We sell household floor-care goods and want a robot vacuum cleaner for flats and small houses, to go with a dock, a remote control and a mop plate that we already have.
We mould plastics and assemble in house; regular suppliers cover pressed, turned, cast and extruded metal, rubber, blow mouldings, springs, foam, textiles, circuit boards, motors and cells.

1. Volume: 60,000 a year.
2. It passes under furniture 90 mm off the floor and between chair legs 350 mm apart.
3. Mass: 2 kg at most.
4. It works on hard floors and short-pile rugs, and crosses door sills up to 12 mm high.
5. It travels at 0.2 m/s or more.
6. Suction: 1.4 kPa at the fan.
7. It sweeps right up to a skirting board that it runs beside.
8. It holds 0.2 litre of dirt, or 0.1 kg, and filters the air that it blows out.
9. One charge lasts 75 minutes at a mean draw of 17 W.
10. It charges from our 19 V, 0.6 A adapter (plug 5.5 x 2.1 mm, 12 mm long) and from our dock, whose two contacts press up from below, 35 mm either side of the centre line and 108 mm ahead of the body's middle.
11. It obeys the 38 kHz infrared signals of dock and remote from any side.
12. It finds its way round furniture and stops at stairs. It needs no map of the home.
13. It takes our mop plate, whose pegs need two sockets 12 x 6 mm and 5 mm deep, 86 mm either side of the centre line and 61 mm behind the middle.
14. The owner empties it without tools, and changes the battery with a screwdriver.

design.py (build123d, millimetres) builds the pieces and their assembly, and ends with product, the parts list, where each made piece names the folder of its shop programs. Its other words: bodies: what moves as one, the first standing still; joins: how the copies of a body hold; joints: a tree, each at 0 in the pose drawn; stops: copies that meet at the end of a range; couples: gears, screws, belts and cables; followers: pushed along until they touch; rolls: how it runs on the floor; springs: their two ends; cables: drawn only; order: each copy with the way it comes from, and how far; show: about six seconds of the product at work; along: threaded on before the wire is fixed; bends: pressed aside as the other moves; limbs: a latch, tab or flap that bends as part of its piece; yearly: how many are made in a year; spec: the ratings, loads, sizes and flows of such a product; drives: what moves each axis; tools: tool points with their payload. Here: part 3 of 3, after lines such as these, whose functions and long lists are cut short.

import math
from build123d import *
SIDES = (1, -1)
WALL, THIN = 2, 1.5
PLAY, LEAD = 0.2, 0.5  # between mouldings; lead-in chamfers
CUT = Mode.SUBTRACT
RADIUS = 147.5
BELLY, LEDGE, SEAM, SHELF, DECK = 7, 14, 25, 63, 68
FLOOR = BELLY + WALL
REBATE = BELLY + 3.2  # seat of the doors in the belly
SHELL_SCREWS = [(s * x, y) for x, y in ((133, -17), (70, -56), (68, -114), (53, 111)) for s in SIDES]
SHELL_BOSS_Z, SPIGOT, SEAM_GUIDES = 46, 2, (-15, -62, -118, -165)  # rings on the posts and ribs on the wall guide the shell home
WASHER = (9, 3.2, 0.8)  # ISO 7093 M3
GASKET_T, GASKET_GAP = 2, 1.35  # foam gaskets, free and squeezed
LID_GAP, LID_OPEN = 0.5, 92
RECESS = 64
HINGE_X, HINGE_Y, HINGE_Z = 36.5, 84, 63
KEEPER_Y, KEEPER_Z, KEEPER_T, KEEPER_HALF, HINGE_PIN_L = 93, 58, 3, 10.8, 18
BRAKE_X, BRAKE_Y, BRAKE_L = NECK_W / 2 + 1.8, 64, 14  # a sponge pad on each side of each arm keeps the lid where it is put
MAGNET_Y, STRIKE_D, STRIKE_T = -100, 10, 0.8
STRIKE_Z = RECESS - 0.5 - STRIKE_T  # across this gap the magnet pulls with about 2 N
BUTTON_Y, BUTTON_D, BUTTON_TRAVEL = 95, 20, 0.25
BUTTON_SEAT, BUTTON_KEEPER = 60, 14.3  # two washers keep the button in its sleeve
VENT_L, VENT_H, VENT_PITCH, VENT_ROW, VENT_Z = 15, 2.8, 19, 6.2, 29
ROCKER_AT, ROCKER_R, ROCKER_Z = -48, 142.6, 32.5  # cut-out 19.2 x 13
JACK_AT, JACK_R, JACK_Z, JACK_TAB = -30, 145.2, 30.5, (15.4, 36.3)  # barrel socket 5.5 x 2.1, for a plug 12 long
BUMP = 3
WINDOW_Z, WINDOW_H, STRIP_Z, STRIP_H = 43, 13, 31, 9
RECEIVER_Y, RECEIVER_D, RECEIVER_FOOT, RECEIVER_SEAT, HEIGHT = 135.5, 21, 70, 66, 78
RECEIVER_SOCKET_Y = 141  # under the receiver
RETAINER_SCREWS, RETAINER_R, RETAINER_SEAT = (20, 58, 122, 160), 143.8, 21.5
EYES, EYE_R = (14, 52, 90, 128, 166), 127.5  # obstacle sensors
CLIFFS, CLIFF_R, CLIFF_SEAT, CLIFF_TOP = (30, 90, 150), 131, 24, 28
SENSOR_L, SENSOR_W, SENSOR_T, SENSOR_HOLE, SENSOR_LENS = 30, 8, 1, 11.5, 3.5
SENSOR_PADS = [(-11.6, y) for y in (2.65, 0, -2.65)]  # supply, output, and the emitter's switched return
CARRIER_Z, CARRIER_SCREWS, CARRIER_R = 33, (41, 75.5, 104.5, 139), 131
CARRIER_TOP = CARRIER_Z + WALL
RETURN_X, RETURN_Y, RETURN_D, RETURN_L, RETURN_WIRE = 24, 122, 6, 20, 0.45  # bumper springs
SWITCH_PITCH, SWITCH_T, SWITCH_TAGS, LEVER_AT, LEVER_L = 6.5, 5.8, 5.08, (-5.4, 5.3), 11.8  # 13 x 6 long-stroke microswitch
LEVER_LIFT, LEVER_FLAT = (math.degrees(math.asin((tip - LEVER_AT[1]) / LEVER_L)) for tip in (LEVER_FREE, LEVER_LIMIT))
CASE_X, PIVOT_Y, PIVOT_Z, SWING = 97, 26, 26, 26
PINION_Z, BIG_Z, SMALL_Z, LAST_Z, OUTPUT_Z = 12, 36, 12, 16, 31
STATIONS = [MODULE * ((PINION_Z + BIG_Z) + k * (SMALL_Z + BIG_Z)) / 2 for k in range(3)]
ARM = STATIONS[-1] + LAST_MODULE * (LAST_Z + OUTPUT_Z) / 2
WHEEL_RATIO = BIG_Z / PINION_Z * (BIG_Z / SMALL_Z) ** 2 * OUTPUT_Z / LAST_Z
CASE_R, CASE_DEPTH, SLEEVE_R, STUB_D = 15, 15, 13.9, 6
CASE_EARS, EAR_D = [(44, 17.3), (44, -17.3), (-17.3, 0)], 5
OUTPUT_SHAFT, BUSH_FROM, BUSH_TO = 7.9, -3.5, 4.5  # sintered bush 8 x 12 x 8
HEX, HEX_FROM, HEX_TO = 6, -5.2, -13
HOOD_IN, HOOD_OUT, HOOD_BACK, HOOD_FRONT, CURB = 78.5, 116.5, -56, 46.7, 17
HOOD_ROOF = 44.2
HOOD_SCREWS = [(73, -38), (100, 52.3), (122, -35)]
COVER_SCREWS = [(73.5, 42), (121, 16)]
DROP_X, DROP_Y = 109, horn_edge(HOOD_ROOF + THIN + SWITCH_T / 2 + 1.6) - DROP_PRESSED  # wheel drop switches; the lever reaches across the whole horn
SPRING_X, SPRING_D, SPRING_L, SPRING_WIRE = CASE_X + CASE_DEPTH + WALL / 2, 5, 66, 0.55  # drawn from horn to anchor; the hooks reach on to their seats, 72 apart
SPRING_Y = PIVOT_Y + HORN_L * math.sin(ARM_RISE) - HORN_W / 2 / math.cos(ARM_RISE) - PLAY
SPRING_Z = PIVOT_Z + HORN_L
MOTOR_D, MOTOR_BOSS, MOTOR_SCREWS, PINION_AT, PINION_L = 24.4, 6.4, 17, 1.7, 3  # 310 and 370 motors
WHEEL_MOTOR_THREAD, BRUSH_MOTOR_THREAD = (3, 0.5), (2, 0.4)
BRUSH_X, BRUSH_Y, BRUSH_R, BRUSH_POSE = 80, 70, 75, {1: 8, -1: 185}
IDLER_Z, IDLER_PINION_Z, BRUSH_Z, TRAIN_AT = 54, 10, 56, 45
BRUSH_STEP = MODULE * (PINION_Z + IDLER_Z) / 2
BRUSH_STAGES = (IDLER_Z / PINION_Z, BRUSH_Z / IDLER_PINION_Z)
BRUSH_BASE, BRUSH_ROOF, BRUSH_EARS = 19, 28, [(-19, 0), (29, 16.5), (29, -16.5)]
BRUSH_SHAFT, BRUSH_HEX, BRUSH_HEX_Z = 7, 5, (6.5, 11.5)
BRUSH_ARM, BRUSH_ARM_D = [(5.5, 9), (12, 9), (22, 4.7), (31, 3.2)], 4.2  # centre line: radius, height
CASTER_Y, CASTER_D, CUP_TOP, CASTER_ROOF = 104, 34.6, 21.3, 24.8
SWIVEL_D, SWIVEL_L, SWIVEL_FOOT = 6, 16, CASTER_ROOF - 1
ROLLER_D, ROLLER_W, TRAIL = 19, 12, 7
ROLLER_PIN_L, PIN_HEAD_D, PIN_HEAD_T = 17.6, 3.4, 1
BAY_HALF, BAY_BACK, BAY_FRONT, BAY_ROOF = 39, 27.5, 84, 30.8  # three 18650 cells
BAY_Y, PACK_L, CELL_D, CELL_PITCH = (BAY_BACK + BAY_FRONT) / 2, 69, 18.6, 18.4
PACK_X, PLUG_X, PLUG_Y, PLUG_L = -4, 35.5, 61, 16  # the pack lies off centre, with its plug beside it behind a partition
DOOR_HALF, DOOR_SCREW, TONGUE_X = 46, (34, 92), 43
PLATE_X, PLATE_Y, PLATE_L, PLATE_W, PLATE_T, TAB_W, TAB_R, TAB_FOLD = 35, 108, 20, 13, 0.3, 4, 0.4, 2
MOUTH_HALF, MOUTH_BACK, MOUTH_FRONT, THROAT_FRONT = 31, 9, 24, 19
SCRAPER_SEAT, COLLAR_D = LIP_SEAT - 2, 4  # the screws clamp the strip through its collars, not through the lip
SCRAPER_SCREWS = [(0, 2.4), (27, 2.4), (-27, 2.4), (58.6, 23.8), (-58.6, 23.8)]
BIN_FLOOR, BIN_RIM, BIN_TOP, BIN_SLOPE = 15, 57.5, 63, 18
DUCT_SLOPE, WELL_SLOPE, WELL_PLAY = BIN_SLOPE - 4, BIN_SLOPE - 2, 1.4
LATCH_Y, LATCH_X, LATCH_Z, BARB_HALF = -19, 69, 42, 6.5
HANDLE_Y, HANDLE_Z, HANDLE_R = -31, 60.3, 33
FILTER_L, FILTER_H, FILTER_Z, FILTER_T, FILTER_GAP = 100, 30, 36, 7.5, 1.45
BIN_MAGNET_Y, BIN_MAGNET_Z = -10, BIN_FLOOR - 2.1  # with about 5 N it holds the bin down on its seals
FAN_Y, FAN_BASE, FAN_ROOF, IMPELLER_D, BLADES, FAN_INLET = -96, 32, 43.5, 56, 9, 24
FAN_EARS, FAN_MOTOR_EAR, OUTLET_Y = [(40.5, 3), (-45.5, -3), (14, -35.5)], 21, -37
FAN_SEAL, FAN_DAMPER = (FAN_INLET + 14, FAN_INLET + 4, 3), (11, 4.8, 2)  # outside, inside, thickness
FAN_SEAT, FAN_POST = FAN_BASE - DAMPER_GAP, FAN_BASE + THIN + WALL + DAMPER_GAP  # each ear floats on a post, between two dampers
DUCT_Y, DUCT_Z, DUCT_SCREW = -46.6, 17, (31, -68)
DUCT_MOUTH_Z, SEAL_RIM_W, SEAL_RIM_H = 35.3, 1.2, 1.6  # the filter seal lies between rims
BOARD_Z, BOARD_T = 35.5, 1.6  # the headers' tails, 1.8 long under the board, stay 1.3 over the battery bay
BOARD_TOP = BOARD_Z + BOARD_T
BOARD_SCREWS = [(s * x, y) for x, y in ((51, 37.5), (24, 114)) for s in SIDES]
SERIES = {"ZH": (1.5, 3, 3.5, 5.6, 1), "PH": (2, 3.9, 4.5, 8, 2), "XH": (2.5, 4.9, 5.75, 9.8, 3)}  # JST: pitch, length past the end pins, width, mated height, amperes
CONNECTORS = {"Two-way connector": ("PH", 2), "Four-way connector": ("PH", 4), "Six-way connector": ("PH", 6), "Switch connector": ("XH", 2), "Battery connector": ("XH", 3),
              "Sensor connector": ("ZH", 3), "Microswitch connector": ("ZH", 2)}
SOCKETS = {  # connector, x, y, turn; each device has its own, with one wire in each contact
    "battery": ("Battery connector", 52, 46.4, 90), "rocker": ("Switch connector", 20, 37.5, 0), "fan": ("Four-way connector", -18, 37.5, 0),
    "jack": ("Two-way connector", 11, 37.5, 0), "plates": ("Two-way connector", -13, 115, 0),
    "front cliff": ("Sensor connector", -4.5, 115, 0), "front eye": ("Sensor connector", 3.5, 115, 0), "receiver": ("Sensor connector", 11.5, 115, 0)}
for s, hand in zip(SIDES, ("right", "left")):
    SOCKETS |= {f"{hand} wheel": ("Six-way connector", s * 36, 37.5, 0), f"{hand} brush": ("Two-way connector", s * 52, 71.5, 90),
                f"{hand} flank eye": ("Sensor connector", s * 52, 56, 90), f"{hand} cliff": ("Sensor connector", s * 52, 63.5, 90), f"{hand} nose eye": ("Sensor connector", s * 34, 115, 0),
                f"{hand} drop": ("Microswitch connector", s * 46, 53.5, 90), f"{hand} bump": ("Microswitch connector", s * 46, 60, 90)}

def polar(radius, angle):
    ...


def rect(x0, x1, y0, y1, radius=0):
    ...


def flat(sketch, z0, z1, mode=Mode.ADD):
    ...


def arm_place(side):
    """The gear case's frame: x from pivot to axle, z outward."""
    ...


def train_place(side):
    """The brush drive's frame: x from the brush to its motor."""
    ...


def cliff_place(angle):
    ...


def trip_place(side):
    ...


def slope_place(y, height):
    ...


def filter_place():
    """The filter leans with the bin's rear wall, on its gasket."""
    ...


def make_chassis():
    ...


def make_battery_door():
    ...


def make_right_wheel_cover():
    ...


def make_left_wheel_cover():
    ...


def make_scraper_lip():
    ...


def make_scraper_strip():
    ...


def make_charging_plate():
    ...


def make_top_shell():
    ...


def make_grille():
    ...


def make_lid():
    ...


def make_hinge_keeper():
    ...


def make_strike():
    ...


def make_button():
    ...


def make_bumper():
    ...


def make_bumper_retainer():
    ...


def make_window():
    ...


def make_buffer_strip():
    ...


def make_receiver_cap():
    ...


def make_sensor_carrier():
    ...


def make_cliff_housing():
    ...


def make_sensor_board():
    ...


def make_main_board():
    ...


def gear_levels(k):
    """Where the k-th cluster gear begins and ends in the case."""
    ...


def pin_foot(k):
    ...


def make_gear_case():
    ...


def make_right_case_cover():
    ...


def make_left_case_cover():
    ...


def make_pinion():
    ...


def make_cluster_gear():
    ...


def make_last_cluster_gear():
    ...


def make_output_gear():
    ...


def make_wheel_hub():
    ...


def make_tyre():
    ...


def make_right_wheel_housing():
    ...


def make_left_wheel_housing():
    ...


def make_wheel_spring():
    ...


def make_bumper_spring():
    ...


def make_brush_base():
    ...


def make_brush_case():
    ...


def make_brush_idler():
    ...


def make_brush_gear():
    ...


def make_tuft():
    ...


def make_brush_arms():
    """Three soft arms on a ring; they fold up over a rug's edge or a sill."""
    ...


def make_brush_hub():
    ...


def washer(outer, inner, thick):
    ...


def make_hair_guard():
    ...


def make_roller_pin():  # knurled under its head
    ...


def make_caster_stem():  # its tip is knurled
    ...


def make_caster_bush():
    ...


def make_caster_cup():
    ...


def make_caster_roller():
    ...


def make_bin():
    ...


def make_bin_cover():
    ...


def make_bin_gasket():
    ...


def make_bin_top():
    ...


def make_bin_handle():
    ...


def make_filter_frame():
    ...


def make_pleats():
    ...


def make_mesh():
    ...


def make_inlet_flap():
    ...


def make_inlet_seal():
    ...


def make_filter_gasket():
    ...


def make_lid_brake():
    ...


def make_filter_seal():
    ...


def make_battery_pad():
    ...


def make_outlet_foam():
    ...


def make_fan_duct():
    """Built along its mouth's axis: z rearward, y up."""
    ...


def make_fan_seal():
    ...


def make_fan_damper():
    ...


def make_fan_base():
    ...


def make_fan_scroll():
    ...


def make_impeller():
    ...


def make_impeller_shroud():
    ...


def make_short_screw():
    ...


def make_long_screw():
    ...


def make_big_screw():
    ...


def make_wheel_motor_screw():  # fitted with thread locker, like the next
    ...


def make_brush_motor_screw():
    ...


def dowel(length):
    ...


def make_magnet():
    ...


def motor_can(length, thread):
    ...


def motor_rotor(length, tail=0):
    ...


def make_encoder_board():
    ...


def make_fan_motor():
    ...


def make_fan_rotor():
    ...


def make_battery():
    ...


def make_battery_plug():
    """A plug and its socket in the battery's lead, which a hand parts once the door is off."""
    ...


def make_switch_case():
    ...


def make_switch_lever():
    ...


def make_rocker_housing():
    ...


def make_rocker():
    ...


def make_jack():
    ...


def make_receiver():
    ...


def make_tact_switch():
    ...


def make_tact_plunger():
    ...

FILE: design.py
def connector(name):
    """A JST header with its keyed plug."""
    series, ways = CONNECTORS[name]
    pitch, ends, width, height, _ = SERIES[series]
    x, y = ((ways - 1) * pitch + ends) / 2, width / 2
    with BuildPart() as part:
        flat(rect(-x, x, -y, y), 0, height - 2)
        flat(rect(-x + 0.6, x - 0.6, -y + 0.6, y - 0.6), height - 2, height)
        flat(rect(ends / 2 - x, x - ends / 2, y - 0.5, y), 2.5, height - 2, CUT)
    return part.part

# Where the pieces stand

UP, DOWN = Location(), Rot(180, 0, 0)
ARMS, TRAINS = [arm_place(s) for s in SIDES], [train_place(s) for s in SIDES]
AXLES = [arm * Pos(ARM, 0) for arm in ARMS]
BRUSH_MOTORS = [train * Pos(2 * BRUSH_STEP, 0, BRUSH_ROOF + THIN) * Rot(0, 180, 0) for train in TRAINS]
BRUSHES = [Pos(s * BRUSH_X, BRUSH_Y) * Rot(0, 0, BRUSH_POSE[s]) for s in SIDES]
IDLER_TURN = {s: (BRUSH_POSE[s] - 90 - s * TRAIN_AT) * BRUSH_STAGES[1] for s in SIDES}  # keeps the teeth in mesh

BRUSH_ROTORS = [motor * Rot(0, 0, -IDLER_TURN[s] * BRUSH_STAGES[0]) for s, motor in zip(SIDES, BRUSH_MOTORS)]
EYE_PLACES = [Rot(0, 0, a - 90) * Pos(0, EYE_R, WINDOW_Z) * Rot(-90, 0, 0) for a in EYES]
CLIFF_BOARDS = [cliff_place(a) * Pos(0, 0, CLIFF_TOP + SENSOR_T) * DOWN for a in CLIFFS]
FLIPPED = Pos(0, 0, SWITCH_T) * Rot(0, 180, 0)
SWITCHES = [Pos(0, 0, CARRIER_TOP) * trip_place(1), Pos(0, 0, CARRIER_TOP) * trip_place(-1) * FLIPPED, Pos(DROP_X, DROP_Y, HOOD_ROOF + THIN), Pos(-DROP_X, DROP_Y, HOOD_ROOF + THIN) * FLIPPED]
ROCKER = Rot(0, 0, ROCKER_AT + 90) * Pos(0, -ROCKER_R, ROCKER_Z) * Rot(90, 0, 0)
JACK = Rot(0, 0, JACK_AT + 90) * Pos(0, -JACK_R, JACK_Z) * Rot(90, 0, 0)
RECEIVER_SOCKET = Pos(0, RECEIVER_SOCKET_Y, RECEIVER_SEAT) * DOWN
FAN, CASTER = Pos(0, FAN_Y), Pos(0, CASTER_Y)
DUCT = Pos(0, DUCT_Y) * Rot(90, 0, 0)
FILTER = filter_place()
FLAP, FLAP_ROOT, FLAP_OPEN = slope_place(12, BIN_SLOPE + 2.2), 7.5, 24  # glued along its upper edge; the air lifts the rest
BATTERY, PLUG = Pos(PACK_X, BAY_Y, REBATE + CELL_D / 2), Pos(PLUG_X, PLUG_Y, BELLY + 1.8)
WHEEL_MOTOR_L, BRUSH_MOTOR_L = 30.8, 18.5
ALONG_ARM = Vector(BRUSH_ARM[-1][0] - BRUSH_ARM[-2][0], 0, BRUSH_ARM[-1][1] - BRUSH_ARM[-2][1]).normalized()


def at(place, x=0, y=0, z=0):
    return [round(v, 3) for v in (place * Pos(x, y, z)).position]


def way(place, x=0, y=0, z=1):
    return [round(v, 5) for v in (place * Pos(x, y, z)).position - place.position]


def both(points):
    return [(s * x, y) for s in SIDES for x, y in points]


def sockets(name):
    return [Pos(x, y, BOARD_TOP) * Rot(0, 0, turn) for kind, x, y, turn in SOCKETS.values() if kind == name]


def copies(piece, places):
    return [place * piece for place in places]


def screws(piece, points, z, facing=UP):
    return [Pos(x, y, z) * facing * piece for x, y in points]


if __name__ == "__main__":
    short, long, big = make_short_screw(), make_long_screw(), make_big_screw()
    pinion, sensor_board = make_pinion(), make_sensor_board()
    motor_holes = lambda motors, z: [motor * Pos(0, s * MOTOR_SCREWS / 2, z) for motor in motors for s in SIDES]
    assembly = Compound(children=[
        make_chassis(),  # Chassis-1
        make_top_shell(),  # Top shell-1
        make_grille(),  # Grille-1
        *screws(big, SHELL_SCREWS, SHELL_BOSS_Z - WALL, DOWN),  # Shell screw
        make_lid(),  # Lid-1
        *copies(make_magnet(), [Pos(0, MAGNET_Y, RECESS), Pos(0, BIN_MAGNET_Y, BIN_MAGNET_Z)]),  # Magnet
        *copies(make_strike(), [Pos(0, MAGNET_Y, STRIKE_Z), Pos(0, BIN_MAGNET_Y, BIN_FLOOR + 0.1)]),  # Strike
        *copies(make_lid_brake(), [Pos(s * HINGE_X + e * BRAKE_X, BRAKE_Y, RECESS - WALL - BRAKE_L / 2) * Rot(0, -e * 90, 0) for s in SIDES for e in SIDES]),  # Lid brake
        *copies(dowel(HINGE_PIN_L), [Pos(s * HINGE_X - HINGE_PIN_L / 2, HINGE_Y, HINGE_Z) * Rot(0, 90, 0) for s in SIDES]),  # Hinge pin
        *copies(make_hinge_keeper(), [Pos(s * HINGE_X, HINGE_Y, KEEPER_Z) for s in SIDES]),  # Hinge keeper
        *screws(long, both([(HINGE_X, KEEPER_Y)]), KEEPER_Z - KEEPER_T, DOWN),  # Keeper screw
        Pos(0, BUTTON_Y) * make_button(),  # Button-1
        *copies(washer(*WASHER), [Pos(s * BUTTON_KEEPER, BUTTON_Y, BUTTON_SEAT) * DOWN for s in SIDES]),  # Button washer
        *screws(short, both([(BUTTON_KEEPER, BUTTON_Y)]), BUTTON_SEAT - WASHER[2], DOWN),  # Button screw
        make_bumper(),  # Bumper-1
        make_bumper_retainer(),  # Bumper retainer-1
        *screws(long, [polar(RETAINER_R, a) for a in RETAINER_SCREWS], RETAINER_SEAT, DOWN),  # Retainer screw
        make_window(),  # Window-1
        make_buffer_strip(),  # Buffer strip-1
        Pos(0, RECEIVER_Y) * make_receiver_cap(),  # Receiver cap-1
        Pos(0, RECEIVER_Y, RECEIVER_SEAT) * make_receiver(),  # Infrared receiver-1
        RECEIVER_SOCKET * connector("Sensor connector"),  # Receiver connector-1
        *copies(make_bumper_spring(), [Pos(s * RETURN_X, RETURN_Y, CARRIER_TOP + RETURN_D / 2) * Rot(-90, 0, 0) for s in SIDES]),  # Bumper spring
        make_sensor_carrier(),  # Sensor carrier-1
        *screws(long, [polar(CARRIER_R, a) for a in CARRIER_SCREWS], CARRIER_TOP),  # Carrier screw
        *copies(sensor_board, EYE_PLACES + CLIFF_BOARDS),  # Sensor board
        *copies(make_cliff_housing(), map(cliff_place, CLIFFS)),  # Cliff housing
        *copies(long, [cliff_place(a) * Pos(SENSOR_HOLE, 0, CLIFF_TOP + SENSOR_T) for a in CLIFFS]),  # Cliff screw
        *copies(make_switch_case(), SWITCHES),  # Microswitch
        *copies(make_switch_lever(), SWITCHES),  # Microswitch lever
        *copies(make_gear_case(), ARMS),  # Gear case
        ARMS[0] * make_right_case_cover(),  # Right case cover-1
        ARMS[1] * make_left_case_cover(),  # Left case cover-1
        *copies(short, [arm * Pos(x, y, CASE_DEPTH + WALL) for arm in ARMS for x, y in CASE_EARS]),  # Case screw
        *copies(motor_can(WHEEL_MOTOR_L, WHEEL_MOTOR_THREAD), ARMS),  # Wheel motor
        *copies(motor_rotor(WHEEL_MOTOR_L, 6.2), ARMS),  # Wheel motor rotor
        *copies(make_encoder_board(), [arm * Pos(0, 0, -WHEEL_MOTOR_L - THIN) for arm in ARMS]),  # Wheel encoder
        *copies(make_wheel_motor_screw(), motor_holes(ARMS, WALL)),  # Wheel motor screw
        *copies(make_brush_motor_screw(), motor_holes(BRUSH_MOTORS, THIN)),  # Brush motor screw
        *copies(pinion, [rotor * Pos(0, 0, PINION_AT) for rotor in ARMS + BRUSH_ROTORS]),  # Pinion
        *copies(dowel(14), [arm * Pos(x, 0, pin_foot(k)) for arm in ARMS for k, x in enumerate(STATIONS)]),  # Gear pin
        *copies(make_cluster_gear(), [arm * Pos(STATIONS[k], 0, gear_levels(k)[0]) for arm in ARMS for k in (0, 1)]),  # Cluster gear
        *copies(make_last_cluster_gear(), [arm * Pos(STATIONS[2], 0, gear_levels(2)[0]) for arm in ARMS]),  # Last cluster gear
        *copies(make_output_gear(), AXLES),  # Output gear
        *copies(washer(12, 8, 8), [axle * Pos(0, 0, BUSH_FROM) for axle in AXLES]),  # Bush
        *copies(make_wheel_hub(), AXLES),  # Wheel hub
        *copies(make_tyre(), AXLES),  # Tyre
        *copies(big, [axle * Pos(0, 0, HEX_TO - THIN) * DOWN for axle in AXLES]),  # Hub screw
        make_right_wheel_housing(),  # Right wheel housing-1
        make_left_wheel_housing(),  # Left wheel housing-1
        *screws(short, both(HOOD_SCREWS), CURB + WALL),  # Housing screw
        *copies(make_wheel_spring(), [Pos(s * SPRING_X, SPRING_Y, SPRING_Z) * Rot(90, 0, 0) for s in SIDES]),  # Wheel spring
        make_right_wheel_cover(),  # Right wheel cover-1
        make_left_wheel_cover(),  # Left wheel cover-1
        *screws(short, both(COVER_SCREWS), FLOOR, DOWN),  # Cover screw
        *copies(make_brush_base(), TRAINS),  # Brush base
        *copies(make_brush_case(), TRAINS),  # Brush case
        *copies(long, [train * Pos(x, y, BRUSH_BASE + THIN + 3) for train in TRAINS for x, y in BRUSH_EARS]),  # Brush case screw
        *copies(motor_can(BRUSH_MOTOR_L, BRUSH_MOTOR_THREAD), BRUSH_MOTORS),  # Brush motor
        *copies(motor_rotor(BRUSH_MOTOR_L), BRUSH_ROTORS),  # Brush motor rotor
        *copies(dowel(12), [train * Pos(BRUSH_STEP, 0, BRUSH_BASE - 1) for train in TRAINS]),  # Idler pin
        *copies(make_brush_idler(), [train * Pos(BRUSH_STEP, 0, BRUSH_ROOF - 0.3) * Rot(0, 180, 0) * Rot(0, 0, IDLER_TURN[s]) for s, train in zip(SIDES, TRAINS)]),  # Brush idler
        *copies(make_brush_gear(), BRUSHES),  # Brush gear
        *copies(make_hair_guard(), [brush * Pos(0, 0, BRUSH_HEX_Z[1]) for brush in BRUSHES]),  # Hair guard
        *copies(make_brush_hub(), BRUSHES),  # Brush hub
        *copies(make_brush_arms(), BRUSHES),  # Brush arms
        *copies(make_tuft(), [brush * Rot(0, 0, a) for brush in BRUSHES for a in (0, 120, 240)]),  # Bristle tuft
        *screws(short, both([(BRUSH_X, BRUSH_Y)]), BRUSH_HEX_Z[0] - 1.3, DOWN),  # Brush screw
        CASTER * make_caster_cup(),  # Caster cup-1
        CASTER * Pos(0, -TRAIL, ROLLER_D / 2) * Rot(0, 90, 0) * make_caster_roller(),  # Caster roller-1
        CASTER * Pos(ROLLER_PIN_L / 2, -TRAIL, ROLLER_D / 2) * Rot(0, 90, 0) * make_roller_pin(),  # Roller pin-1
        CASTER * make_caster_bush(),  # Caster bush-1
        CASTER * Pos(0, 0, SWIVEL_FOOT + SWIVEL_L + PLAY) * make_caster_stem(),  # Caster stem-1
        make_scraper_lip(),  # Scraper lip-1
        make_scraper_strip(),  # Scraper strip-1
        *screws(short, SCRAPER_SCREWS, SCRAPER_SEAT, DOWN),  # Scraper screw
        *copies(make_charging_plate(), [Pos(s * PLATE_X, PLATE_Y, BELLY - PLATE_T) for s in SIDES]),  # Charging plate
        BATTERY * make_battery(),  # Battery-1
        PLUG * make_battery_plug(),  # Battery plug-1
        Pos(PACK_X, BAY_Y, BAY_ROOF) * DOWN * make_battery_pad(),  # Battery pad-1
        make_battery_door(),  # Battery door-1
        *screws(short, both([DOOR_SCREW]), FLOOR, DOWN),  # Door screw
        make_bin(),  # Bin-1
        make_bin_cover(),  # Bin cover-1
        Pos(0, 0, BIN_RIM - GASKET_T) * make_bin_gasket(),  # Bin gasket-1
        make_bin_top(),  # Bin top-1
        make_bin_handle(),  # Bin handle-1
        FILTER * make_filter_frame(),  # Filter frame-1
        FILTER * Pos(0, 0, -FILTER_GAP) * make_filter_gasket(),  # Filter gasket-1
        FILTER * make_pleats(),  # Filter pleats-1
        FILTER * Pos(0, 0, FILTER_T) * make_mesh(),  # Filter mesh-1
        FLAP * make_inlet_flap(),  # Inlet flap-1
        slope_place((MOUTH_BACK + THROAT_FRONT) / 2, DUCT_SLOPE) * make_inlet_seal(),  # Inlet seal-1
        DUCT * Pos(0, DUCT_MOUTH_Z) * DOWN * make_filter_seal(),  # Filter seal-1
        DUCT * make_fan_duct(),  # Fan duct-1
        *screws(short, both([DUCT_SCREW]), DUCT_Z + WALL + 0.1),  # Duct screw
        FAN * Pos(0, 0, FAN_BASE - 2.1) * make_fan_seal(),  # Fan seal-1
        *copies(make_fan_damper(), [FAN * Pos(x, y, z) for z in (FAN_SEAT, FAN_POST - FAN_DAMPER[2]) for x, y in FAN_EARS]),  # Fan damper
        FAN * make_fan_base(),  # Fan base-1
        FAN * make_fan_scroll(),  # Fan scroll-1
        *copies(washer(*WASHER), [FAN * Pos(x, y, FAN_POST) for x, y in FAN_EARS]),  # Fan washer
        *copies(short, [FAN * Pos(x, y, FAN_POST + WASHER[2]) for x, y in FAN_EARS]),  # Fan screw
        FAN * make_impeller(),  # Impeller-1
        FAN * make_impeller_shroud(),  # Impeller shroud-1
        FAN * Pos(0, 0, FAN_ROOF + THIN) * make_fan_motor(),  # Fan motor-1
        FAN * Pos(0, 0, FAN_ROOF + THIN) * make_fan_rotor(),  # Fan motor rotor-1
        *screws(short, both([(FAN_MOTOR_EAR, FAN_Y)]), FAN_ROOF + THIN + 7.2),  # Fan motor screw
        FAN * Pos(-25, OUTLET_Y, (FAN_BASE + FAN_ROOF + THIN) / 2) * Rot(90, 0, 0) * make_outlet_foam(),  # Outlet foam-1
        Pos(0, 0, BOARD_Z) * make_main_board(),  # Main board-1
        *screws(long, BOARD_SCREWS, BOARD_TOP),  # Board screw
        Pos(0, BUTTON_Y, BOARD_TOP) * make_tact_switch(),  # Tact switch-1
        Pos(0, BUTTON_Y, BOARD_TOP) * make_tact_plunger(),  # Tact switch plunger-1
        *copies(connector("Two-way connector"), sockets("Two-way connector")),  # Two-way connector
        *copies(connector("Four-way connector"), sockets("Four-way connector")),  # Four-way connector
        *copies(connector("Six-way connector"), sockets("Six-way connector")),  # Six-way connector
        *copies(connector("Switch connector"), sockets("Switch connector")),  # Switch connector
        *copies(connector("Battery connector"), sockets("Battery connector")),  # Battery connector
        *copies(connector("Sensor connector"), sockets("Sensor connector")),  # Sensor connector
        *copies(connector("Microswitch connector"), sockets("Microswitch connector")),  # Microswitch connector
        ROCKER * make_rocker_housing(),  # Power switch-1
        ROCKER * make_rocker(),  # Power switch rocker-1
        JACK * make_jack(),  # Charging jack-1
    ])


# The product

X, Y, Z = [1, 0, 0], [0, 1, 0], [0, 0, 1]
ABOVE, BELOW, AHEAD, BEHIND = Z, [0, 0, -1], Y, [0, -1, 0]
BLACK, SMOKE = "#2b2b2d plastic", "#1d1d20 plastic"


def made(name, material="ABS", finish=BLACK, **more):
    return {name: {"folder": name.lower().replace(" ", "_"), "material": material, "finish": finish, **more}}


def bought(what, *names, **more):
    return {name: {"bought": what, **more} for name in names}


def named(name, *numbers):
    return [f"{name}-{n}" for n in numbers]


def nth(name, k, count):
    """The copies of the k-th side, where each side has count of them."""
    return named(name, *range(k * count + 1, (k + 1) * count + 1))


def put(names, direction=None, travel=40):
    names = [names] if isinstance(names, str) else names
    return {"put": names, "from": direction, "travel": travel} if direction else {"put": names}


def hinge(name, on, point, axis, **more):
    return {"name": name, "type": "hinge", "on": on, "moves": name, "at": point, "axis": axis, **more}


def headings(points):
    spots = [Vector(*p[-3:]) for p in points]
    ahead = [(b - a).normalized() for a, b in zip(spots, spots[1:])]
    return [ahead[0], *[(a + b).normalized() for a, b in zip(ahead, ahead[1:])], ahead[-1]]


def lead(d, colour, points):
    """One core. A point lies on the frame unless it names a body first."""
    through = [[p[0] if len(p) > 3 else "frame", [round(v, 2) for v in p[-3:]], [round(v, 3) for v in w]] for p, w in zip(points, headings(points))]
    return {"d": d, "finish": f"{colour} plastic", "through": through}


def harness(socket, cores, d, route, ends):
    """Cores side by side from a socket's pins, along a route, each to its terminal."""
    kind, x, y, turn = SOCKETS[socket]
    series, ways = CONNECTORS[kind]
    pitch, _, _, height, _ = SERIES[series]
    row = Vector(polar(1, turn))
    beside, sideways = row, []
    for heading in headings([(x, y, BOARD_TOP), *route, ends[0][-1]])[1:-1]:
        beside = (beside - heading * beside.dot(heading)).normalized()
        sideways.append(beside)
    leads = []
    for k, ((pin, colour), end) in enumerate(zip(cores.items(), ends)):
        top = Vector(x, y, BOARD_TOP + height) + row * pitch * (pin - (ways + 1) / 2)
        run = [(*p[:-3], *(Vector(*p[-3:]) + side * d * (k - (len(cores) - 1) / 2))) for p, side in zip(route, sideways)]
        leads.append(lead(d, colour, [tuple(top), tuple(top + Vector(0, 0, 2)), *run, *end]))
    return leads


def sensor_lead(socket, board, *route):
    return harness(socket, {1: "red", 2: "yellow", 3: "black"}, 0.8, route, [[at(board, x, y, z) for z in (-1.8, 0)] for x, y in SENSOR_PADS])


def switch_lead(socket, switch, *route):
    tags = [Vector(*at(switch, x, -4.5, SWITCH_T / 2)) for x in (SWITCH_TAGS, -SWITCH_TAGS)]
    return harness(socket, {1: "black", 2: "white"}, 0.8, route, [[tuple(tag + Vector(0, 0, up)) for up in (3.4, 0.6)] for tag in tags])


def motor_threads(d, pitch):
    return [{"male": False, "d": d, "pitch": pitch, "from": [0, s * MOTOR_SCREWS / 2, 0], "to": [0, s * MOTOR_SCREWS / 2, -3.4]} for s in SIDES]


VOLTS, WHEEL_RPM, BRUSH_RPM, FAN_RPM = 11.1, 5000, 4200, 17000
SUCTION = 0.014
WASHER_NAME = "large or penny washer ISO7093 M3, 9 x 0.8, zinc steel"
WHEEL_MOTOR = f"brushed DC motor 370, 12 V, {WHEEL_RPM} rpm, 2.5 W, with two-channel Hall encoder"
BRUSH_MOTOR = f"brushed DC motor 310, 12 V, {BRUSH_RPM} rpm, 0.8 W"
FAN_MOTOR = f"brushless fan motor with driver, speed output and knurled shaft, {VOLTS} V, {FAN_RPM} rpm, 12 W"
MICROSWITCH = "subminiature long-stroke microswitch with lever and sliding contact, 13 x 6, 0.1 A"
ROCKER_SWITCH = "rectangular rocker switch 21 x 15, cut-out 19.2 x 13, 1-pole, 6 A"
TACT_SWITCH = "tactile switch 6 x 6 x 5, 1.6 N"

pieces = {}
for name in ("Chassis", "Top shell", "Grille", "Lid", "Hinge keeper", "Bumper", "Bumper retainer", "Sensor carrier", "Cliff housing", "Gear case",
             "Wheel hub", "Right wheel housing", "Left wheel housing", "Right wheel cover", "Left wheel cover", "Scraper strip", "Battery door", "Filter frame", "Fan duct"):
    pieces |= made(name)
for name in ("Right case cover", "Left case cover", "Brush base", "Brush case"):
    pieces |= made(name, "PA6-GF30")
for name in ("Fan base", "Fan scroll", "Impeller", "Impeller shroud"):
    pieces |= made(name, finish="grey plastic")
for name in ("Cluster gear", "Last cluster gear", "Output gear", "Brush idler", "Brush gear", "Caster bush"):
    pieces |= made(name, "acetal (POM)", "white plastic")
for name in ("Window", "Receiver cap", "Bin", "Bin cover", "Bin top", "Bin handle"):
    pieces |= made(name, "PC", SMOKE)
for name in ("Inlet seal", "Filter seal", "Filter gasket", "Bin gasket", "Fan seal", "Outlet foam", "Battery pad", "Lid brake"):
    pieces |= made(name, "foam", "dark grey foam")
pieces |= {
    **made("Button", "PC", "white plastic"), **made("Buffer strip", "rubber EPDM", "#b9babd plastic"), **made("Tyre", "TPE", "black rubber"), **made("Scraper lip", "TPE", "black rubber"),
    **made("Brush hub", "PP"), **made("Brush arms", "TPE", "black rubber"), **made("Caster cup", "acetal (POM)"), **made("Caster roller", "PA6"), **made("Hair guard", "felt", "grey felt"), **made("Fan damper", "rubber EPDM", "black rubber"),
    **made("Roller pin", "cold-heading steel C10C", "nickel"), **made("Caster stem", "cold-heading steel C10C", "nickel"),
    **made("Inlet flap", "PET", "clear", flexible=True), **made("Pinion", "alloy steel 42CrMo4", "steel"), **made("Strike", "steel DC01", "zinc steel"), **made("Charging plate", "brass C260", "nickel", set=True),
    **made("Wheel spring", "stainless steel 304", "stainless steel"), **made("Bumper spring", "stainless steel 304", "stainless steel"),
    **made("Main board", "FR4", "green plastic"), **made("Sensor board", "FR4", "green plastic"),
    **bought("TAPPING 2.2x6.5", "Housing screw", "Cover screw", "Brush screw", "Scraper screw", "Door screw", "Duct screw", "Fan screw", "Fan motor screw", "Button screw"),
    **bought("TAPPING 2.2x6.5", "Case screw", finish="blackened steel"),
    **bought("TAPPING 2.2x9.5", "Keeper screw", "Retainer screw", "Carrier screw", "Cliff screw", "Brush case screw", "Board screw"),
    **bought("TAPPING 2.9x9.5", "Shell screw", "Hub screw"), **bought("ISO7045 M3x5", "Wheel motor screw"), **bought("ISO7045 M2x4", "Brush motor screw"),
    **bought(WASHER_NAME, "Button washer", "Fan washer", material="mild steel", finish="zinc steel", grams=0.35), **bought("MAGNET 8x2", "Magnet"),
    **bought("ISO2338 2x12", "Idler pin"), **bought("ISO2338 2x14", "Gear pin"), **bought(f"ISO2338 2x{HINGE_PIN_L}", "Hinge pin"),
    **bought("sintered bronze bush 8 x 12 x 8", "Bush", material="sintered bronze", finish="bronze", grams=3.3),
    **bought(WHEEL_MOTOR, "Wheel motor", material="steel", finish="zinc steel", grams=38, threads=motor_threads(*WHEEL_MOTOR_THREAD)), **bought(WHEEL_MOTOR, "Wheel motor rotor", material="steel", finish="steel", grams=16),
    **bought(WHEEL_MOTOR, "Wheel encoder", material="FR4", finish="green plastic", grams=1.5),
    **bought(BRUSH_MOTOR, "Brush motor", material="steel", finish="zinc steel", grams=20, threads=motor_threads(*BRUSH_MOTOR_THREAD)), **bought(BRUSH_MOTOR, "Brush motor rotor", material="steel", finish="steel", grams=8),
    **bought(FAN_MOTOR, "Fan motor", material="steel", finish="black plastic", grams=30), **bought(FAN_MOTOR, "Fan motor rotor", material="steel", finish="steel", grams=18),
    **bought("lithium-ion battery pack 3S 18650, 11.1 V 2600 mAh, with protection board and thermistor", "Battery", material="steel", finish="blue plastic", grams=146),
    **bought("JST XH wire-to-wire plug and socket, 3 ways, 3 A", "Battery plug", material="pa66", finish="white plastic", grams=0.8),
    **bought(MICROSWITCH, "Microswitch", material="pbt", finish="black plastic", grams=0.5), **bought(MICROSWITCH, "Microswitch lever", material="stainless steel 301", finish="stainless steel", grams=0.1),
    **bought(ROCKER_SWITCH, "Power switch", material="pa66", finish="black plastic", grams=2.8), **bought(ROCKER_SWITCH, "Power switch rocker", material="pa66", finish="black plastic", grams=0.9),
    **bought(TACT_SWITCH, "Tact switch", "Tact switch plunger", material="pa66", finish="black plastic", grams=0.15),
    **bought("DC barrel socket 5.5 x 2.1, solder tags, 24 V 2.5 A", "Charging jack", material="pbt", finish="black plastic", grams=1.6),
    **bought("infrared receiver module 38 kHz, 3.3 V", "Infrared receiver", material="FR4", finish="black plastic", grams=0.8),
    **bought("nylon bristle tuft, 0.15 mm filaments", "Bristle tuft", material="PA6", finish="#55565a plastic", grams=0.3, flexible=True),
    **bought("pleated HEPA filter medium", "Filter pleats", material="paper", finish="white plastic", grams=3), **bought("nylon filter mesh, 0.2 mm", "Filter mesh", material="PA6", finish="white plastic", grams=0.4)}
for name, (series, n) in CONNECTORS.items():
    pieces |= bought(f"JST {series} header and plug, {n} ways, {SERIES[series][-1]} A", name, material="pa66", finish="white plastic", grams=0.15 * n)
pieces["Receiver connector"] = pieces["Sensor connector"]
plugs = [f"{name}-{k + 1}" for name in CONNECTORS for k in range(len(sockets(name)))]

bodies = {
    "frame": ["Chassis-1"], "lid": ["Lid-1", "Magnet-1"], "button": ["Button-1", "Tact switch plunger-1"], "rocker": ["Power switch rocker-1"],
    "bumper": ["Bumper-1", "Bumper retainer-1", *named("Retainer screw", 1, 2, 3, 4), "Window-1", "Buffer strip-1", "Receiver cap-1", "Infrared receiver-1", "Receiver connector-1"],
    "caster": ["Caster cup-1", "Roller pin-1", "Caster stem-1"], "caster roller": ["Caster roller-1"],
    "bin": ["Bin-1", "Bin cover-1", "Bin gasket-1", "Bin top-1", "Filter frame-1", "Filter gasket-1", "Filter pleats-1", "Filter mesh-1", "Inlet flap-1", "Strike-2"], "handle": ["Bin handle-1"],
    "fan": ["Fan motor rotor-1", "Impeller-1", "Impeller shroud-1"]}
# All welds are ultrasonic. Foam and the flap come with adhesive on their backs.
joins = [
    *[[pad, "Top shell-1", "glue"] for pad in named("Lid brake", 1, 2, 3, 4)], ["Bin gasket-1", "Bin cover-1", "glue"], ["Filter gasket-1", "Filter frame-1", "glue"], ["Fan base-1", "Fan scroll-1", "weld"],
    ["Magnet-1", "Lid-1", "glue"], ["Strike-1", "Top shell-1", "glue"], ["Window-1", "Bumper-1", "glue"], ["Buffer strip-1", "Bumper-1", "glue"], ["Receiver cap-1", "Bumper-1", "glue"],
    ["Magnet-2", "Top shell-1", "glue"], ["Strike-2", "Bin-1", "glue"], ["Grille-1", "Top shell-1", "glue"], ["Receiver connector-1", "Infrared receiver-1", "solder"],
    ["Caster stem-1", "Caster cup-1", "press"], ["Caster bush-1", "Chassis-1", "snap"],
    ["Roller pin-1", "Caster cup-1", "press"], ["Bin cover-1", "Bin-1", "snap"], ["Bin top-1", "Bin cover-1", "weld"], ["Filter pleats-1", "Filter frame-1", "glue"], ["Filter mesh-1", "Filter frame-1", "glue"],
    ["Inlet flap-1", "Bin-1", "glue"], ["Inlet seal-1", "Chassis-1", "glue"], ["Filter seal-1", "Fan duct-1", "glue"], ["Fan seal-1", "Fan duct-1", "glue"], ["Outlet foam-1", "Fan scroll-1", "glue"],
    ["Battery pad-1", "Chassis-1", "glue"], ["Impeller-1", "Fan motor rotor-1", "press"], ["Impeller shroud-1", "Impeller-1", "weld"], *[[c, "Main board-1", "solder"] for c in (*plugs, "Tact switch-1")]]
joints = [
    hinge("lid", "frame", [0, HINGE_Y, HINGE_Z], [-1, 0, 0], range=[0, LID_OPEN], holds_by=["Lid brake-1", "Lid-1"]),
    {"name": "bumper", "type": "slide", "on": "frame", "moves": "bumper", "at": [0, RADIUS, SEAM], "axis": BEHIND, "range": [0, BUMP]},
    {"name": "button", "type": "slide", "on": "frame", "moves": "button", "at": [0, BUTTON_Y, DECK], "axis": BELOW, "range": [0, BUTTON_TRAVEL], "holds_by": ["Tact switch plunger-1", "Tact switch-1"]},
    {"name": "bin", "type": "slide", "on": "frame", "moves": "bin", "at": [0, HANDLE_Y, BIN_TOP], "axis": Z, "range": [0, 70], "comes_out": True, "after": {"lid": LID_OPEN},
     "holds_by": ["Filter seal-1", "Bin-1"]},
    hinge("handle", "bin", [0, HANDLE_Y, HANDLE_Z], X, range=[0, 90], after={"lid": LID_OPEN}),
    hinge("rocker", "frame", at(ROCKER, z=1), way(ROCKER, 0, 1, 0), range=[0, 20], holds_by=["Power switch rocker-1", "Power switch-1"]),
    hinge("caster", "frame", at(CASTER, z=CASTER_ROOF), Z), hinge("caster roller", "caster", at(CASTER, 0, -TRAIL, ROLLER_D / 2), X), hinge("fan", "frame", at(FAN, z=FAN_ROOF), Z)]
stops = [{"joint": "lid", "at": a, "between": ["Lid-1", "Top shell-1"]} for a in (0, LID_OPEN)]
stops += [{"joint": "bumper", "at": 0, "between": ["Bumper retainer-1", "Chassis-1"]}, {"joint": "bumper", "at": BUMP, "between": ["Bumper-1", "Sensor carrier-1"]}]
stops += [{"joint": "handle", "at": 0, "between": ["Bin handle-1", "Bin cover-1"]}, {"joint": "bin", "at": 0, "between": ["Bin-1", "Top shell-1"]}]
drives = [{"joint": "fan", "by": ["Fan motor-1", "Fan motor rotor-1"], "rated": 0.0047, "peak": 0.008, "speed": 6 * FAN_RPM}]
couples, followers, springs, bends, cables, drive_groups, drive_steps = [], [], [], [], [], [], []

for k, (s, side) in enumerate(zip(SIDES, ("right", "left"))):
    n, arm, train, motor, out, inward = k + 1, ARMS[k], TRAINS[k], BRUSH_MOTORS[k], [s, 0, 0], [-s, 0, 0]
    one = lambda name: f"{name}-{n}"
    cover, hood, plate = (f"{side.title()} {name}-1" for name in ("case cover", "wheel housing", "wheel cover"))
    gears = [one("Pinion"), *nth("Cluster gear", k, 2), one("Last cluster gear"), one("Output gear")]
    shafts = [f"{side} {name}" for name in ("wheel rotor", "first gear", "second gear", "third gear", "wheel")]
    brush_gears = [f"Pinion-{n + 2}", one("Brush idler"), one("Brush gear")]
    brush_shafts = [f"{side} {name}" for name in ("brush rotor", "brush idler", "brush")]
    tufts = nth("Bristle tuft", k, 3)

    bodies[f"{side} arm"] = [one("Gear case"), cover, one("Wheel motor"), one("Wheel encoder"), one("Bush"), *nth("Case screw", k, 3), *nth("Wheel motor screw", k, 2), *nth("Gear pin", k, 3)]
    bodies |= {shaft: [gear] for shaft, gear in zip(shafts + brush_shafts, gears + brush_gears)}
    bodies[shafts[0]] += [one("Wheel motor rotor")]
    bodies[shafts[-1]] += [one("Wheel hub"), one("Tyre"), one("Hub screw")]
    bodies[brush_shafts[0]] += [one("Brush motor rotor")]
    bodies[brush_shafts[-1]] += [one("Brush hub"), one("Brush arms"), one("Brush screw"), one("Hair guard"), *tufts]
    joins += [[gears[0], one("Wheel motor rotor"), "glue"], [brush_gears[0], one("Brush motor rotor"), "glue"], [one("Bush"), one("Gear case"), "press"], [one("Tyre"), one("Wheel hub"), "overmould"],
              [one("Idler pin"), one("Brush base"), "press"], *[[pin, one("Gear case"), "press"] for pin in nth("Gear pin", k, 3)], *[[one("Brush arms"), bristles, "overmould"] for bristles in tufts],
              [one("Brush arms"), one("Brush hub"), "press"], [one("Charging plate"), "Chassis-1", "stake"]]  # its tabs are folded over, not upset

    joints += [hinge(f"{side} arm", "frame", at(arm), X, range=[0, SWING], lifted=True)]
    joints += [hinge(shaft, f"{side} arm", at(arm, x), X) for shaft, x in zip(shafts, (0, *STATIONS, ARM))]
    joints += [hinge(shaft, "frame", at(train, j * BRUSH_STEP, 0, BRUSH_BASE), [0, 0, s]) for shaft, j in zip(brush_shafts, (2, 1, 0))]
    stops += [{"joint": f"{side} arm", "at": 0, "between": [one("Gear case"), hood]}, {"joint": f"{side} arm", "at": SWING, "between": [cover, hood]}]
    for names, wheels, ratios in ((shafts, gears, (BIG_Z / PINION_Z, BIG_Z / SMALL_Z, BIG_Z / SMALL_Z, OUTPUT_Z / LAST_Z)), (brush_shafts, brush_gears, BRUSH_STAGES)):
        couples += [{"follows": names[j], "drive": names[j + 1], "ratio": -ratios[j], "between": wheels[j:j + 2]} for j in reversed(range(len(ratios)))]
    # The gears are greased. At the bridge's limit of 0.33 A the wheel gets 0.25 N m, and the last teeth bear 39 MPa.
    drives += [{"joint": shafts[-1], "by": [one("Wheel motor"), one("Wheel motor rotor")], "rated": 0.11, "peak": 0.25, "speed": round(6 * WHEEL_RPM * VOLTS / 12 / WHEEL_RATIO)},
               {"joint": brush_shafts[-1], "by": [one("Brush motor"), one("Brush motor rotor")], "rated": 0.025, "peak": 0.08, "speed": round(6 * BRUSH_RPM * VOLTS / 12 / math.prod(BRUSH_STAGES))}]
    for j, name, pusher in ((k, f"{side} bumper switch", "Bumper-1"), (k + 2, f"{side} drop switch", cover)):
        bodies[name] = [f"Microswitch lever-{j + 1}"]
        joints += [hinge(name, "frame", at(SWITCHES[j], *LEVER_AT, SWITCH_T / 2), way(SWITCHES[j], z=-1), range=[0, round(LEVER_LIFT - LEVER_FLAT, 1)])]
        followers += [{"joint": name, "between": [*bodies[name], pusher], "toward": -1}]
    springs += [{"copy": one("Wheel spring"), "from": [f"{side} arm", [s * SPRING_X, SPRING_Y, SPRING_Z]], "to": ["frame", [s * SPRING_X, SPRING_Y - SPRING_L, SPRING_Z]]},
                {"copy": one("Bumper spring"), "from": ["frame", [s * RETURN_X, RETURN_Y, CARRIER_TOP + RETURN_D / 2]], "to": ["bumper", [s * RETURN_X, RETURN_Y + RETURN_L, CARRIER_TOP + RETURN_D / 2]]}]
    bends += [[bristles, "Scraper lip-1"] for bristles in tufts]

    drive_groups += [
        {"group": f"{side} wheel", "steps": [put(one("Wheel hub")), put(one("Tyre"), out)]},
        {"group": f"{side} drive", "steps": [
            put(one("Gear case")), put([one("Bush"), *nth("Gear pin", k, 3)], out), put([one("Wheel motor"), one("Wheel motor rotor"), one("Wheel encoder")], inward), put(nth("Wheel motor screw", k, 2), out),
            *[put(gear, out) for gear in gears], put(cover, out), put(nth("Case screw", k, 3), out), put(f"@{side} wheel", inward), put(one("Hub screw"), inward)]},
        {"group": f"{side} brush motor", "steps": [put(one("Brush case")), put([one("Brush motor"), one("Brush motor rotor")], ABOVE), put(nth("Brush motor screw", k, 2), BELOW), put(brush_gears[0], BELOW)]},
        {"group": f"{side} brush drive", "steps": [put(one("Brush base")), put(one("Idler pin"), ABOVE), put(brush_gears[2], ABOVE), put(brush_gears[1], ABOVE), put(f"@{side} brush motor", ABOVE)]},
        # Arms and tufts, like hub and tyre, leave their mould as one piece
        {"group": f"{side} brush arms", "steps": [put(one("Brush arms")), *[put(bristles, way(BRUSHES[k] * Rot(0, 0, 120 * j), *ALONG_ARM), 10) for j, bristles in enumerate(tufts)]]},
        {"group": f"{side} brush", "steps": [put(one("Brush hub")), put(f"@{side} brush arms", ABOVE, 20)]}]
    drive_steps += [
        put(plate, BELOW), put(nth("Cover screw", k, 2), BELOW), put(f"@{side} drive", ABOVE, 70), put(hood, ABOVE, 70), put(nth("Housing screw", k, 3), ABOVE, 60),
        put([f"Microswitch-{n + 2}", f"Microswitch lever-{n + 2}"], ABOVE), put(one("Wheel spring"), ABOVE), put(f"@{side} brush drive", ABOVE, 60), put(nth("Brush case screw", k, 3), ABOVE, 60)]

    eyes, cliff, pad = (EYE_PLACES[:2] if s > 0 else EYE_PLACES[:2:-1]), CLIFF_BOARDS[2 * k], SENSOR_PADS[0][0]
    round_horn = [(-113, 42, 55), (-121, 30, 54)] if s < 0 else []
    cables += [
        *harness(f"{side} wheel", {1: "brown", 2: "orange", 3: "red", 4: "black", 5: "yellow", 6: "green"}, 0.9, [(s * 42, 37.5, 52), (s * 55, 35, 52), (s * 62, 30, 45)],
                 [[(f"{side} arm", *at(arm, *polar(r, -s * (90 + a)), -WHEEL_MOTOR_L - THIN - 0.6)) for r in (14, 11.5)] for a in range(-25, 26, 10)]),
        *switch_lead(f"{side} drop", SWITCHES[k + 2], (s * 46.5, 50, 52), (s * 56, 41, 57), (s * 72, 28, 56), (s * 93, 14, 57), (s * 102, 2.5, 54.5)),
        *harness(f"{side} brush", {1: "blue", 2: "black"}, 1, [(s * 53, 75, 53), (s * 55, 83, 56)], [[at(motor, x, 0, -BRUSH_MOTOR_L - THIN - up) for up in (3, 0)] for x in (8.5, -8.5)]),
        *sensor_lead(f"{side} flank eye", eyes[0], (s * 60, 55, 52), (s * 92, 49, 54), *round_horn, at(eyes[0], pad, -7, -3)),
        *sensor_lead(f"{side} nose eye", eyes[1], (s * 38, 111, 51), (s * 47, 104, 55), (s * 58, 101, 55), at(eyes[1], pad, -6, -6)),
        *sensor_lead(f"{side} cliff", cliff, (s * 59, 62, 49), (s * 80, 60, 46), at(cliff, pad + 4, 14, -7), at(cliff, pad, 7, -2)),
        *switch_lead(f"{side} bump", SWITCHES[k], (s * 50, 60.5, 51), (s * 58, 66, 53), (s * 75, 69, 51), (s * 99, 66, 47))]

past_wheel = lambda s, z: [(s * 48, 44, z + 3), (s * 92, 42, z), (s * 115, 37, z), (s * 122.5, 22, z), (s * 123, -32, z), (s * 120.5, -57, z - 2)]

# Rails: the battery gives 11.1 V, 2.3 A at most, through the power switch and a 3 A fuse; a step-down converter gives 3.3 V, 0.9 A at most.
# The jack and the plates bring 19 V, 0.6 A through diodes and a 1 A fuse to an LT3652, which charges at 0.55 A to 12.55 V and watches the pack's thermistor.
# It needs neither the controller nor the power switch, and so wakes a pack that has cut off. While 19 V is there, the controller holds the drives off.
# Wheel motors (0.9 A stalled): a DRV8870 each, which limits them to 0.33 A, "wheel" connector, with the Hall encoder on 3.3 V.
# Brush motors (0.35 A stalled): a MOSFET each over a shunt, cut off at 0.16 A, "brush" connector; the left socket has its poles changed over, so that both brushes sweep inward.
# Fan (1.1 A): its own driver, "fan" connector, with PWM and speed lines. The power switch cuts all drives.
# Obstacle and cliff sensors: 3.3 V and an analogue input each, "eye" and "cliff" connectors. Two MOSFETs pulse their emitters with 43 mA, and the controller takes
# the dark reading from the lit one: daylight cancels, and a blinded or unplugged cliff sensor reads as a drop. Asleep, the emitters are off.
# Bumper and drop switches, infrared receiver: a controller input each, "bump", "drop" and "receiver" connectors.
pack_cores = {1: "red", 2: "white", 3: "black"}
in_plug = lambda pin, end, out=0: at(PLUG, 0, end * (PLUG_L / 2 + out), SERIES["XH"][1] / 2 + (pin - 1) * SERIES["XH"][0])
cables += [
    *harness("battery", pack_cores, 1.3, [(57, 46.4, 53), (64, 46, 50), (65.5, 46, 37), (59, 45.5, 28), (42, 45.5, 26), (36.5, 45.5, 21)], [[in_plug(pin, -1, 2.5), in_plug(pin, -1)] for pin in pack_cores]),
    *[lead(1.3, colour, [in_plug(pin, 1), in_plug(pin, 1, 6.5 - 1.3 * pin), at(PLUG, 0, 14.5 - 1.3 * pin, 17.5 - 1.3 * pin), at(BATTERY, PACK_L / 2, CELL_PITCH - 1.3 * pin, 8 - 1.3 * pin)]) for pin, colour in pack_cores.items()],
    *harness("fan", {1: "red", 2: "black", 3: "blue", 4: "yellow"}, 1, [(-26, 41, 54), *past_wheel(-1, 51), (-97, -70, 50), (-45, -80, 54)],
             [[(x, y + FAN_Y, FAN_ROOF + 11) for x, y in (polar(21, a), polar(17, a))] for a in (126, 132, 138, 144)]),
    *harness("rocker", {1: "red", 2: "brown"}, 1.3, [(27, 41, 56), *past_wheel(1, 51), (101, -68, 44), (*at(ROCKER, 3.5, 0, -31)[:2], 37)], [[at(ROCKER, x, 0, z) for z in (-24, -20)] for x in (0, 7)]),
    *harness("jack", {1: "red", 2: "black"}, 1.1, [(19, 43, 53), *past_wheel(1, 48.5)], [[at(JACK, x, y, -17.5) for y in (6, 1.7)] for x in (2.5, -2.5)]),
    *harness("plates", {1: "red", 2: "black"}, 1.1, [(-14, 118.5, 51.5), (-17, 121.2, 45), (-16.5, 121.4, 32)],
             [[(s * 18, 121.5, 27), (s * 29, 118, 19), (s * 28, 110, 14), (s * (PLATE_X - 8.4), PLATE_Y, FLOOR + PLATE_T)] for s in SIDES[::-1]]),
    *sensor_lead("front eye", EYE_PLACES[2], (0, 118, 50.5), (-9, 122, 49)),
    *sensor_lead("front cliff", CLIFF_BOARDS[1], (-4.5, 118.5, 48), (-5.5, 122.5, 44), (-8, 122.5, 35), at(CLIFF_BOARDS[1], SENSOR_PADS[0][0], 6, -2)),
    # A loop of 80 hangs beside the front sensor's view, so that the receiver is plugged in, or out, with the bumper held clear
    *harness("receiver", {1: "red", 2: "purple", 3: "black"}, 0.8,
             [(10, 119, 50), (4.5, 128, 53), (3.8, 136.5, 53.5), (7, 139.5, 51), (10, 139.5, 46), (10, 139.5, 27), (13.3, 139.5, 23), (16.6, 139.5, 27), (16.6, 139.5, 38), (16.6, 139.5, 50), ("bumper", 12.5, 141, 56), ("bumper", 5, 141, 56)],
             [[("bumper", *at(RECEIVER_SOCKET, pin * SERIES["ZH"][0], 0, SERIES["ZH"][3] + out)) for out in (2, 0)] for pin in (-1, 0, 1)])]

order = [
    *drive_groups,
    {"group": "caster", "steps": [put("Caster cup-1"), put("Caster roller-1", BELOW), put("Roller pin-1", X), put("Caster bush-1", ABOVE), put("Caster stem-1", ABOVE)]},
    {"group": "impeller", "steps": [put("Impeller-1"), put("Impeller shroud-1", BELOW)]},
    {"group": "fan", "steps": [put("Fan scroll-1"), put(["Fan motor-1", "Fan motor rotor-1"], ABOVE), put(named("Fan motor screw", 1, 2), ABOVE), put("@impeller", BELOW), put("Fan base-1", BELOW), put("Outlet foam-1", BEHIND)]},
    {"group": "duct", "steps": [put("Fan duct-1"), put("Filter seal-1", AHEAD), put("Fan seal-1", ABOVE)]},
    {"group": "board", "steps": [put("Main board-1"), put(plugs, ABOVE), put(["Tact switch-1", "Tact switch plunger-1"], ABOVE)]},
    {"group": "filter", "steps": [put("Filter frame-1"), put("Filter pleats-1", way(FILTER)), put("Filter mesh-1", way(FILTER)), put("Filter gasket-1", way(FILTER, z=-1))]},
    {"group": "bin cover", "steps": [put("Bin cover-1"), put("Bin handle-1", ABOVE), put("Bin top-1", ABOVE), put("Bin gasket-1", BELOW)]},
    {"group": "bin", "steps": [put("Bin-1"), put("Strike-2", BELOW), put("Inlet flap-1", ABOVE, 50), put("@filter", way(FILTER, 0, -1, 0), 50), put("@bin cover", ABOVE)]},
    {"group": "lid", "steps": [put("Lid-1"), put("Magnet-1", BELOW)]},
    {"group": "shell", "steps": [
        put("Top shell-1"), put("Strike-1", ABOVE), put("Magnet-2", ABOVE, 70), put("@bin", ABOVE, 70),
        {"put": ["@lid"], "turn": {"at": [0, HINGE_Y - 3, HINGE_Z], "axis": [-1, 0, 0], "angle": 104}, "path": [[0, -19, 5], [0, 0, 40]]},
        *[{"put": [f"Hinge pin-{k + 1}"], "from": [s, 0, 0], "travel": HINGE_PIN_L - 2} for k, s in enumerate(SIDES)],
        put(named("Hinge keeper", 1, 2), BELOW, 60), put(named("Keeper screw", 1, 2), BELOW, 60), put(named("Lid brake", 1, 2, 3, 4), BELOW, 60),
        put("Button-1", BELOW, 60), put(named("Button washer", 1, 2), BELOW, 60), put(named("Button screw", 1, 2), BELOW, 60), put("Grille-1", BELOW, 50)]},
    {"group": "receiver", "steps": [put("Infrared receiver-1"), put("Receiver connector-1", BELOW)]},
    {"group": "bumper", "steps": [put("Bumper-1"), put("Window-1", AHEAD, 140), put("Buffer strip-1", AHEAD, 140), put("@receiver", ABOVE), put("Receiver cap-1", ABOVE)]},
    put("Chassis-1"), put(named("Charging plate", 1, 2), BELOW),
    put("Scraper lip-1", BELOW), put("Scraper strip-1", BELOW), put(named("Scraper screw", *range(1, 6)), BELOW), put("Inlet seal-1", ABOVE),
    put(named("Cliff housing", 1, 2, 3), ABOVE), put(named("Sensor board", 6, 7, 8), ABOVE), put(named("Cliff screw", 1, 2, 3), ABOVE), *drive_steps,
    put("@duct", ABOVE, 60), put(named("Duct screw", 1, 2), ABOVE, 60), put(named("Fan damper", 1, 2, 3), ABOVE), put("@fan", ABOVE),
    put(named("Fan damper", 4, 5, 6), ABOVE), put(named("Fan washer", 1, 2, 3), ABOVE), put(named("Fan screw", 1, 2, 3), ABOVE),
    put("Sensor carrier-1", ABOVE), put(named("Carrier screw", 1, 2, 3, 4), ABOVE), put(named("Sensor board", *range(1, 6)), ABOVE),
    *[put([f"Microswitch-{n}", f"Microswitch lever-{n}"], ABOVE) for n in (1, 2)], put(named("Bumper spring", 1, 2), ABOVE),
    put("@board", ABOVE), put(named("Board screw", 1, 2, 3, 4), ABOVE), put(["Power switch-1", "Power switch rocker-1"], ABOVE), put("Charging jack-1", ABOVE),
    put("@shell", ABOVE, 70), put(named("Shell screw", *range(1, 9)), BELOW, 60), put("@bumper", AHEAD, 150), put("Bumper retainer-1", BELOW), put(named("Retainer screw", 1, 2, 3, 4), BELOW),
    put("Battery pad-1", BELOW), put("Battery-1", BELOW), put("Battery plug-1", BELOW),
    {"put": ["Battery door-1"], "turn": {"at": [0, BAY_BACK, FLOOR + 0.1], "axis": X, "angle": -15}, "path": [[0, 4, -0.5], [0, 0, -30]]}, put(named("Door screw", 1, 2), BELOW),
    put("@caster", BELOW), put(named("Hair guard", 1, 2), BELOW), put("@right brush", BELOW), put("@left brush", BELOW), put(named("Brush screw", 1, 2), BELOW)]

sweep_floor = lambda turns: {"right brush": 360 * turns, "left brush": 360 * turns, "fan": 1440 * turns}

product = {
    "name": "Robot vacuum cleaner", "yearly": 60000, "pieces": pieces, "bodies": bodies, "joins": joins, "joints": joints, "stops": stops, "couples": couples, "followers": followers,
    "drives": drives, "springs": springs, "bends": bends, "cables": cables, "order": order,
    "rolls": {"along": Y, "wheels": [["right wheel", "Tyre-1"], ["left wheel", "Tyre-2"], ["caster roller", "Caster roller-1"]]},
    "limbs": [{"name": "flap", "of": "Inlet flap-1", "box": [[-40, -12, -1], [40, FLAP_ROOT, 1]], "at": at(FLAP, y=FLAP_ROOT), "axis": [-1, 0, 0], "range": [0, FLAP_OPEN]}],
    "tools": [{"on": "Bin-1", "at": [0, LATCH_Y, FILTER_Z], "payload_kg": 0.1}],
    "show": [{"move": {"button": BUTTON_TRAVEL, "flap": FLAP_OPEN}, "seconds": 0.2}, {"move": {"button": 0, "roll": 260, **sweep_floor(3)}, "seconds": 1.8, "steady": True}, {"move": {"bumper": BUMP}, "seconds": 0.2},
             {"move": {"bumper": 0, "caster": 180, "roll": 100, **sweep_floor(5)}, "seconds": 1.2, "steady": True}, {"move": {"flap": 0, "lid": LID_OPEN}, "seconds": 1},
             {"move": {"handle": 90}, "seconds": 0.5}, {"move": {"bin": 70}, "seconds": 1}],
    # The air's narrowest ways are the grille's slots; from the floor to the bin, grit of 7 passes.
    "spec": {"size": [None, None, HEIGHT], "grams": 1500, "volts": VOLTS, "watts": 17, "run_hours": 1.25,
             "flows": [{"of": "air", "bar": SUCTION, "in": [0, (MOUTH_BACK + MOUTH_FRONT) / 2, FLOOR], "out": [0, 1 - RADIUS, VENT_Z + 2 * VENT_ROW], "open": {"flap": FLAP_OPEN}, "bore": 2}]}}
